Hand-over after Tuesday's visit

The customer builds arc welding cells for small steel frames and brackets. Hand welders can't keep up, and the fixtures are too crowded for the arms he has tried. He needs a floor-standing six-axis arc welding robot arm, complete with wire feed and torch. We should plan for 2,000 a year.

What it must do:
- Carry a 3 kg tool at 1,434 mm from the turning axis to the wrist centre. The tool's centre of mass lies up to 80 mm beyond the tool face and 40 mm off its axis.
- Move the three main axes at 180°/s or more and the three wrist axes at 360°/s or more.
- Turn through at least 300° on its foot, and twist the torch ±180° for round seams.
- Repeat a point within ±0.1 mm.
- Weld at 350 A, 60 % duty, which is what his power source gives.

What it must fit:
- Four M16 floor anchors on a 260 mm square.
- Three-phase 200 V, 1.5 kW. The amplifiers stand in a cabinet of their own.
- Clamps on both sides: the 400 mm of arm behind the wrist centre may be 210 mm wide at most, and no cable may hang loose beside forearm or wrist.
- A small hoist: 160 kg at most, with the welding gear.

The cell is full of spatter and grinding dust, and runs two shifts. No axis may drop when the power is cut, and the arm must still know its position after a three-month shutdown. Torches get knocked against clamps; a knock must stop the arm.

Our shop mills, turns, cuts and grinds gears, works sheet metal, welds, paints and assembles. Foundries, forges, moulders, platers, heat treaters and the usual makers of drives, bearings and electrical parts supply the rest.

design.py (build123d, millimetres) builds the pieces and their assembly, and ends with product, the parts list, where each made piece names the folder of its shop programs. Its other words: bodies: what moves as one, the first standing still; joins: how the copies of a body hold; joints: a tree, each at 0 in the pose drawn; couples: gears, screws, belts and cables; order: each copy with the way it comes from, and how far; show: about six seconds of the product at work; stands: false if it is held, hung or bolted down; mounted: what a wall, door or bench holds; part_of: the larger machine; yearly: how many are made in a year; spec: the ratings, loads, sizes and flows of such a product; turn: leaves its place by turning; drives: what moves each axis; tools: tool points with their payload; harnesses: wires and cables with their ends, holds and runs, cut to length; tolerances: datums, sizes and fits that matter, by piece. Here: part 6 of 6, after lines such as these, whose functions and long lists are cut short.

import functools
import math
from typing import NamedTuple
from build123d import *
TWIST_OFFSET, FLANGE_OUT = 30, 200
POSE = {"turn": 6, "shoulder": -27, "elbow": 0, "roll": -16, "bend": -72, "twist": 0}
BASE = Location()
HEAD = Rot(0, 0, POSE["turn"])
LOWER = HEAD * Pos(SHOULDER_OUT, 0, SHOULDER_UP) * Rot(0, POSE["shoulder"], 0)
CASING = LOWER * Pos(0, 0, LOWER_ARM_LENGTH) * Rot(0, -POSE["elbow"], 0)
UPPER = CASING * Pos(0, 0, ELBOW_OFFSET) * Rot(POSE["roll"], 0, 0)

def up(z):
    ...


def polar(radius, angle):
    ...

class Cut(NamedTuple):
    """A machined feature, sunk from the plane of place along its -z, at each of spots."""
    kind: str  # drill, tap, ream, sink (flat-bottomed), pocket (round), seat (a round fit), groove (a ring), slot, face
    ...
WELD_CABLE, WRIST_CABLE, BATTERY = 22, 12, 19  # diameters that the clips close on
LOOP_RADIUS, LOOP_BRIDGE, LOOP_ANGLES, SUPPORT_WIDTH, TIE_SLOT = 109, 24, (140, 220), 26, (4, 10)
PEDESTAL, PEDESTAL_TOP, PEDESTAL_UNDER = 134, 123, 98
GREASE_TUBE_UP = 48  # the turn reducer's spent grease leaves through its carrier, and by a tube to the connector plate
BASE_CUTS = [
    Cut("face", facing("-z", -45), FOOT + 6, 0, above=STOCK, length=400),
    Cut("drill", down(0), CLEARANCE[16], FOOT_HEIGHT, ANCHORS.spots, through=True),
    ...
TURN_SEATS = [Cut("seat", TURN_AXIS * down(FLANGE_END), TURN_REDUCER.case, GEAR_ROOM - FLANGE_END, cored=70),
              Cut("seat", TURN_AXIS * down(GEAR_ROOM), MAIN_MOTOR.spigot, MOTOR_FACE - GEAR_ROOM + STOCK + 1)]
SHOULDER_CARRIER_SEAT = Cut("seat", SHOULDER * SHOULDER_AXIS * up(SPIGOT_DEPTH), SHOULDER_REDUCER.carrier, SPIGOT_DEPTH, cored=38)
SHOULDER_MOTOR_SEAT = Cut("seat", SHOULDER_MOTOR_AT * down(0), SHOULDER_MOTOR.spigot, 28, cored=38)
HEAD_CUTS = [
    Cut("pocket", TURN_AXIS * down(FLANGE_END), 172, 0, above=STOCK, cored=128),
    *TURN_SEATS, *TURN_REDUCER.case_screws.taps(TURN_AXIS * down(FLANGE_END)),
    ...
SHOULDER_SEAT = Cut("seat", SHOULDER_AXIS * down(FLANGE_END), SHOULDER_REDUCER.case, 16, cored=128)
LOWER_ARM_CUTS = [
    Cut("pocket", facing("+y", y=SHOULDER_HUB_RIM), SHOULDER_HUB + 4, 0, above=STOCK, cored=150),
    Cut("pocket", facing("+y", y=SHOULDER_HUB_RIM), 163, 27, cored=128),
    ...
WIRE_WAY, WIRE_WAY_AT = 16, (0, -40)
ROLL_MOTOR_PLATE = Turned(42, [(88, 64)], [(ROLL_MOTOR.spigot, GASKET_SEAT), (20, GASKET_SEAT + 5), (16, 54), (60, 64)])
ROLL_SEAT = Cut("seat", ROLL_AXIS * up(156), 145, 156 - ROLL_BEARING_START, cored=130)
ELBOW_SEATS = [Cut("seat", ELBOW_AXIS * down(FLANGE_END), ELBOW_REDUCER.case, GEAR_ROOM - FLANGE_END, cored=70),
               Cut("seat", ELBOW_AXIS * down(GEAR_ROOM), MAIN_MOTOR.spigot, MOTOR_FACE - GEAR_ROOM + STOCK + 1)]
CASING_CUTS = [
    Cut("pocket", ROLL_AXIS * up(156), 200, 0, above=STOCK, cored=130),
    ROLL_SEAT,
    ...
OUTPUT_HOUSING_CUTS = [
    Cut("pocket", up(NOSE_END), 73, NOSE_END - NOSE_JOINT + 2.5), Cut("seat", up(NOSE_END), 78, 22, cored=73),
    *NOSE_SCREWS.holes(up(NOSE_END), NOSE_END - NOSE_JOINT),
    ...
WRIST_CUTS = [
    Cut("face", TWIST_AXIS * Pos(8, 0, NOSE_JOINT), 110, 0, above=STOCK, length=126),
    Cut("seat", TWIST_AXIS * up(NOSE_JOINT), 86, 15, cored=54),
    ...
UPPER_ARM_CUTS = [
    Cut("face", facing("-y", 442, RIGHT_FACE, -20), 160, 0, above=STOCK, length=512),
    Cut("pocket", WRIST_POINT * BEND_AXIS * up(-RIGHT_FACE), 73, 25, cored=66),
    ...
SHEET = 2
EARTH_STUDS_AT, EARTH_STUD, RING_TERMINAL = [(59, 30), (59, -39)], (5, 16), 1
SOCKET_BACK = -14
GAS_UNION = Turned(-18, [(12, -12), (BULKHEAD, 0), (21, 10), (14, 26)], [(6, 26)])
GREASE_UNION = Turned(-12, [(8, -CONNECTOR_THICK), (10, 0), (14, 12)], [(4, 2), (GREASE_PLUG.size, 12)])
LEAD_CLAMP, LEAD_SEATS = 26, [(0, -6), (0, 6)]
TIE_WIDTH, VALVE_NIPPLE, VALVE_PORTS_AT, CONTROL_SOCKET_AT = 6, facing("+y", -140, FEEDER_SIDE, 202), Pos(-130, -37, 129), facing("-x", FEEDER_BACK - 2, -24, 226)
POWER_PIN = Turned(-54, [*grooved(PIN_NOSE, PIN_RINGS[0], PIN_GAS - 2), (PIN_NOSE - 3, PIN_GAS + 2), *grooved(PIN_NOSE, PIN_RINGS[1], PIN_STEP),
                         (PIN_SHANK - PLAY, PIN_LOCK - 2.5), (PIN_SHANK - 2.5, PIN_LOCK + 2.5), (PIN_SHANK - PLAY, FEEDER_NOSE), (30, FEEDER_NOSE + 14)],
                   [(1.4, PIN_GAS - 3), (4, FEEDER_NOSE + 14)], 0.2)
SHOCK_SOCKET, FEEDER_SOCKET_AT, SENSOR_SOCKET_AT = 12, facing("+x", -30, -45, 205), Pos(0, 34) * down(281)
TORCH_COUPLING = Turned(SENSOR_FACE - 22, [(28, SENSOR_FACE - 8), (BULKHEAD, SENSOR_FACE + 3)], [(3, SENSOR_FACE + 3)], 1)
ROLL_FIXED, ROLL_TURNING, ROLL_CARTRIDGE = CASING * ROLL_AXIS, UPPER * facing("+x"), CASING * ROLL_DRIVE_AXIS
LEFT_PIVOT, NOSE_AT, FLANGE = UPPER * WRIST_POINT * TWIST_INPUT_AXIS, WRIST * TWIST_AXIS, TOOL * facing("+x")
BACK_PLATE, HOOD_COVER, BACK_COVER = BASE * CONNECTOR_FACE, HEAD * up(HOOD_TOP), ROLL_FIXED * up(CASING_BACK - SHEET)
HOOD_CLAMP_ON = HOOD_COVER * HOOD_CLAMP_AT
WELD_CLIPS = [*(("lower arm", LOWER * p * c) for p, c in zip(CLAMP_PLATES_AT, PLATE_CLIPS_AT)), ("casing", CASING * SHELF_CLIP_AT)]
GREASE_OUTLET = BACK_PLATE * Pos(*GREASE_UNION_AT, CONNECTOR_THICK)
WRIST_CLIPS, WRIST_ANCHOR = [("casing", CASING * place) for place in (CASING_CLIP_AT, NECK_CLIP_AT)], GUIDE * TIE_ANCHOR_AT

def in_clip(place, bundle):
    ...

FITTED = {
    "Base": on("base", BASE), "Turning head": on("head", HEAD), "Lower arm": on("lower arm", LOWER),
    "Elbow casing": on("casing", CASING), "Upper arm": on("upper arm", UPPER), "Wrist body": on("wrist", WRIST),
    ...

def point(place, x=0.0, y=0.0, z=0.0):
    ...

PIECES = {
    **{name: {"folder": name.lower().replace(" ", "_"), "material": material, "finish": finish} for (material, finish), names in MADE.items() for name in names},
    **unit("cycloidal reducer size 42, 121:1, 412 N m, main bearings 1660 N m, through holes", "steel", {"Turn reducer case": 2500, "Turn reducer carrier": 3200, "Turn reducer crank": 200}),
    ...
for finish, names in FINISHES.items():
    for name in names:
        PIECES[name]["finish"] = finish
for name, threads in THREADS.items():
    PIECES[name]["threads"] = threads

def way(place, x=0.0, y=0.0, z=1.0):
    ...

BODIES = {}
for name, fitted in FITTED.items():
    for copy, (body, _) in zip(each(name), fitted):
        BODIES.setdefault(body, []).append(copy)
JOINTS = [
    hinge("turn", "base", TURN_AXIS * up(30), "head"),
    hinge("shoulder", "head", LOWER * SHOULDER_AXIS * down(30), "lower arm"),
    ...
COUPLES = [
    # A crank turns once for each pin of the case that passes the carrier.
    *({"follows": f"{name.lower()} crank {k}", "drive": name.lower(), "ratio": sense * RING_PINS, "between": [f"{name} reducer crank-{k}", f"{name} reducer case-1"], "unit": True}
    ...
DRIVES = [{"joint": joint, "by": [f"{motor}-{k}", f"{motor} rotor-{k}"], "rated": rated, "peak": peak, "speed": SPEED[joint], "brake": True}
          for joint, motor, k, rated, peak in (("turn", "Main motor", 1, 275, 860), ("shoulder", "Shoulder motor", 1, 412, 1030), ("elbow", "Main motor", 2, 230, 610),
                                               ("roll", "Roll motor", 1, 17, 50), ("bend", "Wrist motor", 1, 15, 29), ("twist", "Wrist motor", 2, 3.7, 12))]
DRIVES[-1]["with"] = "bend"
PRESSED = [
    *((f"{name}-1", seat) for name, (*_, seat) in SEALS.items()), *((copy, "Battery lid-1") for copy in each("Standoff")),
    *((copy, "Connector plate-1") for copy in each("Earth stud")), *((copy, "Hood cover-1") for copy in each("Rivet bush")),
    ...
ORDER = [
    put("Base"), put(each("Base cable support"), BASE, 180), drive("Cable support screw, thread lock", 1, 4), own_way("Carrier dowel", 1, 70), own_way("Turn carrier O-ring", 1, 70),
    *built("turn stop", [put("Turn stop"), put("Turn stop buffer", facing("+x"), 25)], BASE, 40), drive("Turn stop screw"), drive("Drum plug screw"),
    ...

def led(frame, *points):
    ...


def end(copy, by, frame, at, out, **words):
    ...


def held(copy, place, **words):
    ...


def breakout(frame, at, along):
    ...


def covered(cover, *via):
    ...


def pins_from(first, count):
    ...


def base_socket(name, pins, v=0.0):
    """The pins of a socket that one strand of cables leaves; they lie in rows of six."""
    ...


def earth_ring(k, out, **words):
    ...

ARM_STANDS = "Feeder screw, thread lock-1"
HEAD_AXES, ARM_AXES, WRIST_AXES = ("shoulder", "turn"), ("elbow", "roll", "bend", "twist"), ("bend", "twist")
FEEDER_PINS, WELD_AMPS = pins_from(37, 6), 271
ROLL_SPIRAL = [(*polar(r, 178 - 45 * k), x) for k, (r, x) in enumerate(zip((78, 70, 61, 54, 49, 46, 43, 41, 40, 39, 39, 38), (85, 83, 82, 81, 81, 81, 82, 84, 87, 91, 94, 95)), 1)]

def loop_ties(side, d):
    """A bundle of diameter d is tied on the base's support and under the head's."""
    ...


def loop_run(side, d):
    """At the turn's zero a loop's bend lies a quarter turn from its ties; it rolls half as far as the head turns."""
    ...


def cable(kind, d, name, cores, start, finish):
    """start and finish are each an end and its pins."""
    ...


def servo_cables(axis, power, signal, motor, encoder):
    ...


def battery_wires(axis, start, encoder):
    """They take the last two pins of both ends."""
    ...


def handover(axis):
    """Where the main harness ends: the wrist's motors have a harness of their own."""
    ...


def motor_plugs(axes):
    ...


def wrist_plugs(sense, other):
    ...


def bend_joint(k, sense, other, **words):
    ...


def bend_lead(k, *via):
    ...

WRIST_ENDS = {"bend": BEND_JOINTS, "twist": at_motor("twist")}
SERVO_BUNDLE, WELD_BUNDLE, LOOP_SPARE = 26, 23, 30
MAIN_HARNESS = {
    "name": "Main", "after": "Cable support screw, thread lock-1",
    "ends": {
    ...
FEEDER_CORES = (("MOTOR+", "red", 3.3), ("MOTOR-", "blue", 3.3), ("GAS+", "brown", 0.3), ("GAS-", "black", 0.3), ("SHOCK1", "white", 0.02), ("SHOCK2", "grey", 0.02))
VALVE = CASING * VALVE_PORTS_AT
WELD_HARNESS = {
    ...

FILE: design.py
    "ends": {
        **{f"weld in {k}": end("Lead clamp-1", "screw", FITTED["Lead clamp"][0][1], (*seat, LEAD_CLAMP), (0, 0, 1)) for k, seat in enumerate(LEAD_SEATS, 1)},
        "gas in": end("Gas union-1", "fitting", FITTED["Gas union"][0][1], (0, 0, GAS_UNION.start), (0, 0, -1)),
        "feeder in": base_socket("Power socket", FEEDER_PINS, -30),
        "weld out": end("Wire feeder valve-1", "screw", VALVE, (0, -4, 0), (1, 0, 0), row=way(CASING), pitch=11, after=ARM_STANDS),
        "gas out": end("Wire feeder valve-1", "fitting", VALVE, (0, 8, 0), (1, 0, 0), after=ARM_STANDS),
        "feeder": end("Wire feeder-1", "M12 power 6", CASING * CONTROL_SOCKET_AT, (0, 0, 0), (0, 0, 1), row=way(CASING), after=ARM_STANDS),
    },
    "holds": {
        **loop_ties(1, WELD_BUNDLE),
        **{f"hose clip {k}": held(f"Hose clip-{k}", in_clip(place, WELD_CABLE), after=f"Hose clip-{k}") for k, (_, place) in enumerate(WELD_CLIPS, 1)},
        "hood clamp": held("Hood cable clamp-1", in_clip(HOOD_CLAMP_ON, WELD_CABLE), after="Hood cable clamp-1"),
        "wrap end": breakout(HEAD, (-116, -158, 274), (0.3, -0.93, -0.2)),
        "box": breakout(BASE, (-138, -26, 60), (0.7, -0.55, -0.45)),
        "riser": breakout(HEAD, (-104, 20, 210), (-0.15, 0.95, 0.2)),
    },
    "runs": [
        ["weld in 1", 165, *led(BASE, (-145, -4, 38), (-112, -22, 34)), "base tie"], ["weld in 2", 155, *led(BASE, (-145, -8, 53), (-112, -24, 50)), "base tie"],
        ["gas in", 110, *led(BASE, (-175, -14, 76)), "box"], ["feeder in", 185, *led(BASE, (-192, 66, 104), (-190, 22, 84), (-168, -6, 80)), "box"], ["box", 76, "base tie"],
        loop_run(1, WELD_BUNDLE), covered("braid", "head tie", 112, *led(HEAD, (*polar(LOOP_RADIUS - 6, 196), 178)), "riser"),
        covered("sleeve", "riser", 282, *led(HEAD, (-118, 66, 228), (-126, 90, 258), (-124, 68, 291), (-123, 5, 286)), "hood clamp"),
        covered("grey spiral", "hood clamp", 95, "wrap end"),
        covered("sleeve", "wrap end", 612, *led(HEAD, (-80, -212, 240), (-38, -238, 228), (0, -250, 269), (44, -250, 350), (81, -240, 446), (95, -222, 531), (80, -203, 593)), "hose clip 1"),
        covered("sleeve", "hose clip 1", 183, "hose clip 2"),
        covered("grey spiral", "hose clip 2", 447, *led(LOWER, (-12, -199, 455), (-38, -199, 535), (-56, -195, 602), (-62, -180, 660), (-58, -142, 712), (-46, -92, 742)), "hose clip 3"),
        ["hose clip 3", 54, "weld out"], ["hose clip 3", 58, "gas out"],
        ["hose clip 3", 300, *led(CASING, (-122, -16, 124), (-185, -14, 120), (-240, -22, 138), (-272, -24, 180), (-258, -24, 218)), "feeder"],
    ],
    "wires": [["WELD", f"weld in {k}.1", f"weld out.{k}", "35 mm2 black silicone", WELD_AMPS / 2] for k in (1, 2)],
    "cables": [cable("6x0.5 silicone robot cable", 6.4, "feeder", FEEDER_CORES, ("feeder in", FEEDER_PINS), ("feeder", pins_from(1, 6))),
               {"kind": "black PTFE hose 6x4", "d": 6, "from": "gas in", "to": "gas out"}],
}
# It winds round the guide tube like a clock's spring, and passes roll gear and shaft beside the torch cable.
WRIST_HARNESS = {
    "name": "Wrist", "after": "@guide tube",
    "ends": {**wrist_plugs(-1, "Main"), **motor_plugs(["twist"]), **bend_joint(0, -1, "Bend lead 1", fitted_in_place=True), **bend_joint(1, -1, "Bend lead 2", fitted_in_place=True),
             "casing earth": earth_ring(2, (0, -1, 0), after="Earth screw-2"), "arm earth": earth_ring(3, (-1, 0, 0), after="Earth screw-3")},
    "holds": {"clip": held("Wrist cable clip-1", in_clip(WRIST_CLIPS[0][1], WRIST_CABLE), after="Wrist cable clip-1"),
              "tie": {"tie": "Wrist cable anchor-1", **breakout(WRIST_ANCHOR, (0, 0, SHEET + WRIST_CABLE / 2), (0, 1, 0))},
              "plugs": breakout(CASING, (106, -106, 110), (-0.6, 0.7, -0.3)), "root": breakout(UPPER, (200, *WIRE_WAY_AT), (1, 0, 0))},
    "runs": [
        ["wrist power", 50, "plugs"], covered("tape", "wrist signal", 43, "plugs"),
        ["casing earth", 170, *led(CASING, (96, -134, 228), (88, -120, 200), (86, -121, 145), (108, -122, 118)), "plugs"],
        covered("tape", "plugs", 113, *led(CASING, (88, -90, 122), (85, -85, 160)), "clip"),
        covered("braid", "clip", 515, *led(ROLL_FIXED, *ROLL_SPIRAL), "tie"),
        covered("tape", "tie", 135, *led(UPPER, (106, 8, -38), (130, *WIRE_WAY_AT), (165, *WIRE_WAY_AT)), "root"),
        ["root", 64, "twist motor"], ["root", 47, "twist encoder"],
        ["root", 68, *led(UPPER, (221, -21, -51)), "bend power"], ["root", 64, *led(UPPER, (221, -21, -42)), "bend signal"],
        ["root", 105, *led(UPPER, (214, 20, -52), (206, 55, -70)), "arm earth"],
    ],
    "wires": [["PE", "casing earth.1", "arm earth.1", "1.5 mm2 green-yellow flex"], *(w for axis in WRIST_AXES for w in battery_wires(axis, handover(axis)[1], WRIST_ENDS[axis][1]))],
    "cables": [c for axis in WRIST_AXES for c in servo_cables(axis, *handover(axis), *WRIST_ENDS[axis])],
}
BEND_LEADS = [bend_lead(0, 46, *led(UPPER, (283, -34, -59))), bend_lead(1, 90, *led(UPPER, (282, -36, -44), (300, -10, -48)))]
BATTERY_LEAD = {
    "name": "Battery lead", "after": "Encoder battery-1",
    "ends": {"cell": end("Encoder battery-1", "lead", FITTED["Encoder battery"][0][1], (0, 0, 0), (0, 0, -1)), "board": {"board": "Battery board-1", "ref": "J1"}},
    "runs": [{"via": ["cell", 80, *led(BASE, (-216, -54, 54), (-204, -72, 74)), "board"], "cover": "twisted"}],
    "wires": [["CELL1", "cell.1", "board.1", "AWG26 red", 0.001], ["GND", "cell.2", "board.2", "AWG26 black", 0.001]],
}
EARTH_LEAD = {
    "name": "Earth lead", "after": "Bulkhead nut-1",
    "ends": {"socket": end("Power socket-1", "screw", FITTED["Power socket"][0][1], (-12, -39, SOCKET_BACK), (0, 0, -1)),
             "stud": end("Earth stud-1", "ring M5", BACK_PLATE, (*EARTH_STUDS_AT[0], 0), (0, -1, 0), row=way(BACK_PLATE, z=-1))},
    "runs": [["socket", 95, *led(BACK_PLATE, (68, -34, -32), (59, -12, -18)), "stud"]],
    "wires": [["PE", "socket.1", "stud.1", "2.5 mm2 green-yellow"]],
}
GREASE_LINE = {
    "name": "Grease line", "after": "Turn carrier screw-1",
    "ends": {"pedestal": end("Base-1", "fitting", BASE, (0, 0, PEDESTAL_UNDER), (0, 0, -1)),
             "outlet": end("Grease union-1", "fitting", GREASE_OUTLET, (0, 0, GREASE_UNION.start), (0, 0, -1))},
    "runs": [["pedestal", 285, *led(BASE, (-14, 0, 56), (-65, 0, GREASE_TUBE_UP), (-125, -2, 70), (-175, -6, 84)), "outlet"]],
    "cables": [{"kind": "PA hose 6x4", "d": 6, "from": "pedestal", "to": "outlet"}],
}
# Six fine-stranded ropes and the shock sensor's two cores lie loose in a sleeve, round the hose that carries filler wire and gas along the roll and the twist axis.
# The two cores leave the sleeve before the moulded ends, for plugs of their own. It is a wear part: it goes in from the flange, power pin first.
TORCH_CABLE = {
    "name": "Torch cable", "after": "@power pin",
    "ends": {"feeder": end("Power pin-1", "mould", ROLL_FIXED, (0, 0, POWER_PIN.end), (0, 0, 1)),
             "torch": end("Torch coupling-1", "mould", FLANGE, (0, 0, TORCH_COUPLING.start), (0, 0, -1), after="Torch coupling-1"),
             "feeder socket": end("Wire feeder-1", "M8 3", CASING * FEEDER_SOCKET_AT, (0, 0, 0), (0, 0, 1), row=way(CASING)),
             "sensor socket": end("Shock sensor-1", "M8 3", FLANGE * SENSOR_SOCKET_AT, (0, 0, 0), (0, 0, 1), row=way(FLANGE, 1, 0, 0))},
    "holds": {"feeder fork": breakout(ROLL_FIXED, (0, 0, POWER_PIN.end + 20), (0, 0, 1)), "torch fork": breakout(FLANGE, (0, 0, TORCH_COUPLING.start - 25), (0, 0, 1))},
    "runs": [covered("sleeve", "feeder", 20, "feeder fork", 811, *led(UPPER, (200, 0, 0), (450, 0, 0), (600, 0, 0)), *led(FLANGE, (0, 0, 70), (0, 0, 150)), "torch fork", 25, "torch"),
             covered("white sleeve", "feeder fork", 75, *led(CASING, (24, -22, 203), (20, -42, 205)), "feeder socket"),
             covered("white sleeve", "torch fork", 90, *led(FLANGE, (0, 18, 206), (0, 30, 219), (0, 39, 234)), "sensor socket")],
    "wires": [*(["WELD", f"feeder.{k}", f"torch.{k}", "10 mm2 black silicone", round(WELD_AMPS / 6, 1)] for k in range(1, 7)),
              *([f"feeder SHOCK{k}", f"feeder socket.{pin}", f"sensor socket.{pin}", f"AWG24 {colour} silicone 600 V", 0.02] for k, pin, colour in ((1, 1, "white"), (2, 3, "grey")))],
    "cables": [{"kind": "PTFE hose 6x4 with a coiled steel liner", "d": 6, "from": "feeder", "to": "torch"}],
}
HARNESSES = [MAIN_HARNESS, WELD_HARNESS, WRIST_HARNESS, *BEND_LEADS, BATTERY_LEAD, EARTH_LEAD, GREASE_LINE, TORCH_CABLE]


GROUND_SEATS, GROUND_POSITION = [*TURN_SEATS, SHOULDER_CARRIER_SEAT, SHOULDER_MOTOR_SEAT, SHOULDER_SEAT, *ELBOW_SEATS, ROLL_SEAT], 0.025


def seat_bands(cuts, position):
    """The bands of a housing's seats; a large one that isn't ground is circled, and has twice the zone."""
    seats = [{"at": point(cut.place, *spot, -cut.depth / 2), "d": cut.d, "size": "JS7" if cut.d % 1 else "H7",
              "position": GROUND_POSITION if cut in GROUND_SEATS else position if cut.d <= 100 else 2 * position}
             for cut in cuts if cut.kind == "seat" for spot in cut.spots]
    return {"general": "ISO 2768-mK", "features": seats}


TWIST_GEAR_CASE = ["Wrist body", "Twist output housing"]  # their seats set the twist gears' centre distance; the dowel is reamed through both
HOUSINGS = {"Base": BASE_CUTS, "Turning head": HEAD_CUTS, "Lower arm": LOWER_ARM_CUTS, "Elbow casing": CASING_CUTS, "Upper arm": UPPER_ARM_CUTS,
            "Wrist body": WRIST_CUTS, "Twist output housing": OUTPUT_HOUSING_CUTS}
MOTOR_PLATE_SEATS = [Cut("seat", up(z), d, 4) for d, z in (ROLL_MOTOR_PLATE.inside[0], ROLL_MOTOR_PLATE.inside[-1])]

product = {
    "name": "Six-axis arc welding robot arm",
    "yearly": 2000,
    "pieces": PIECES,
    "bodies": BODIES,
    "joins": [*([a, b, "press"] for a, b in PRESSED), ["Torch neck-1", "Neck clamp-1", "clamp"], ["Encoder battery-1", "Battery clip-1", "clamp"], ["Power pin-1", "Wire feeder-1", "clamp"],
              ["Twist shaft circlip-1", "Wrist body-1", "snap"], ["Rating plate-1", "Hood cover-1", "glue"],
              ["Long cable tie-1", "Wire feeder valve-1", "tie"], ["Short cable tie-1", "Wire feeder valve-1", "tie"]],
    "joints": JOINTS,
    "couples": COUPLES,
    "drives": DRIVES,
    "tools": [{"on": "Tool flange-1", "at": point(FLANGE, z=FLANGE_OUT), "payload_kg": 3}],
    "harnesses": HARNESSES,
    "order": ORDER,
    "tolerances": {**{name: seat_bands(cuts, 0.025 if name in TWIST_GEAR_CASE else 0.05) for name, cuts in HOUSINGS.items()},
                   "Roll motor plate": seat_bands(MOTOR_PLATE_SEATS, 0.03), "together": [TWIST_GEAR_CASE]},
    "show": [
        {"move": {"turn": -36, "shoulder": 55, "elbow": -5, "roll": 18, "bend": 22, "twist": -30}, "seconds": 1.3},
        {"move": {"turn": -6, "shoulder": 45, "elbow": -19, "roll": 18, "bend": 26, "twist": 0}, "seconds": 1.1, "steady": True},
        {"move": {"turn": 24, "shoulder": 55, "elbow": -5, "roll": 18, "bend": 22, "twist": 30}, "seconds": 1.1, "steady": True},
        {"move": {"turn": 40, "shoulder": 40, "elbow": -20, "roll": 60, "bend": -15, "twist": 175}, "seconds": 1.1},
        {"move": {"turn": 20, "shoulder": 20, "elbow": 5, "roll": -40, "bend": 100, "twist": 60}, "seconds": 1},
        {"move": dict.fromkeys(POSE, 0), "seconds": 0.9},
    ],
    "stands": False,
    "mounted": ["Base-1"],
    "part_of": "arc welding cell",
    # 130 kg for the robot, and an estimated 7 kg for feeder, bracket, sensor and torch
    "spec": {"grams": 137000, "volts": 200, "watts": 1500, "mates": [["Base-1", "holes 260"]]},
}
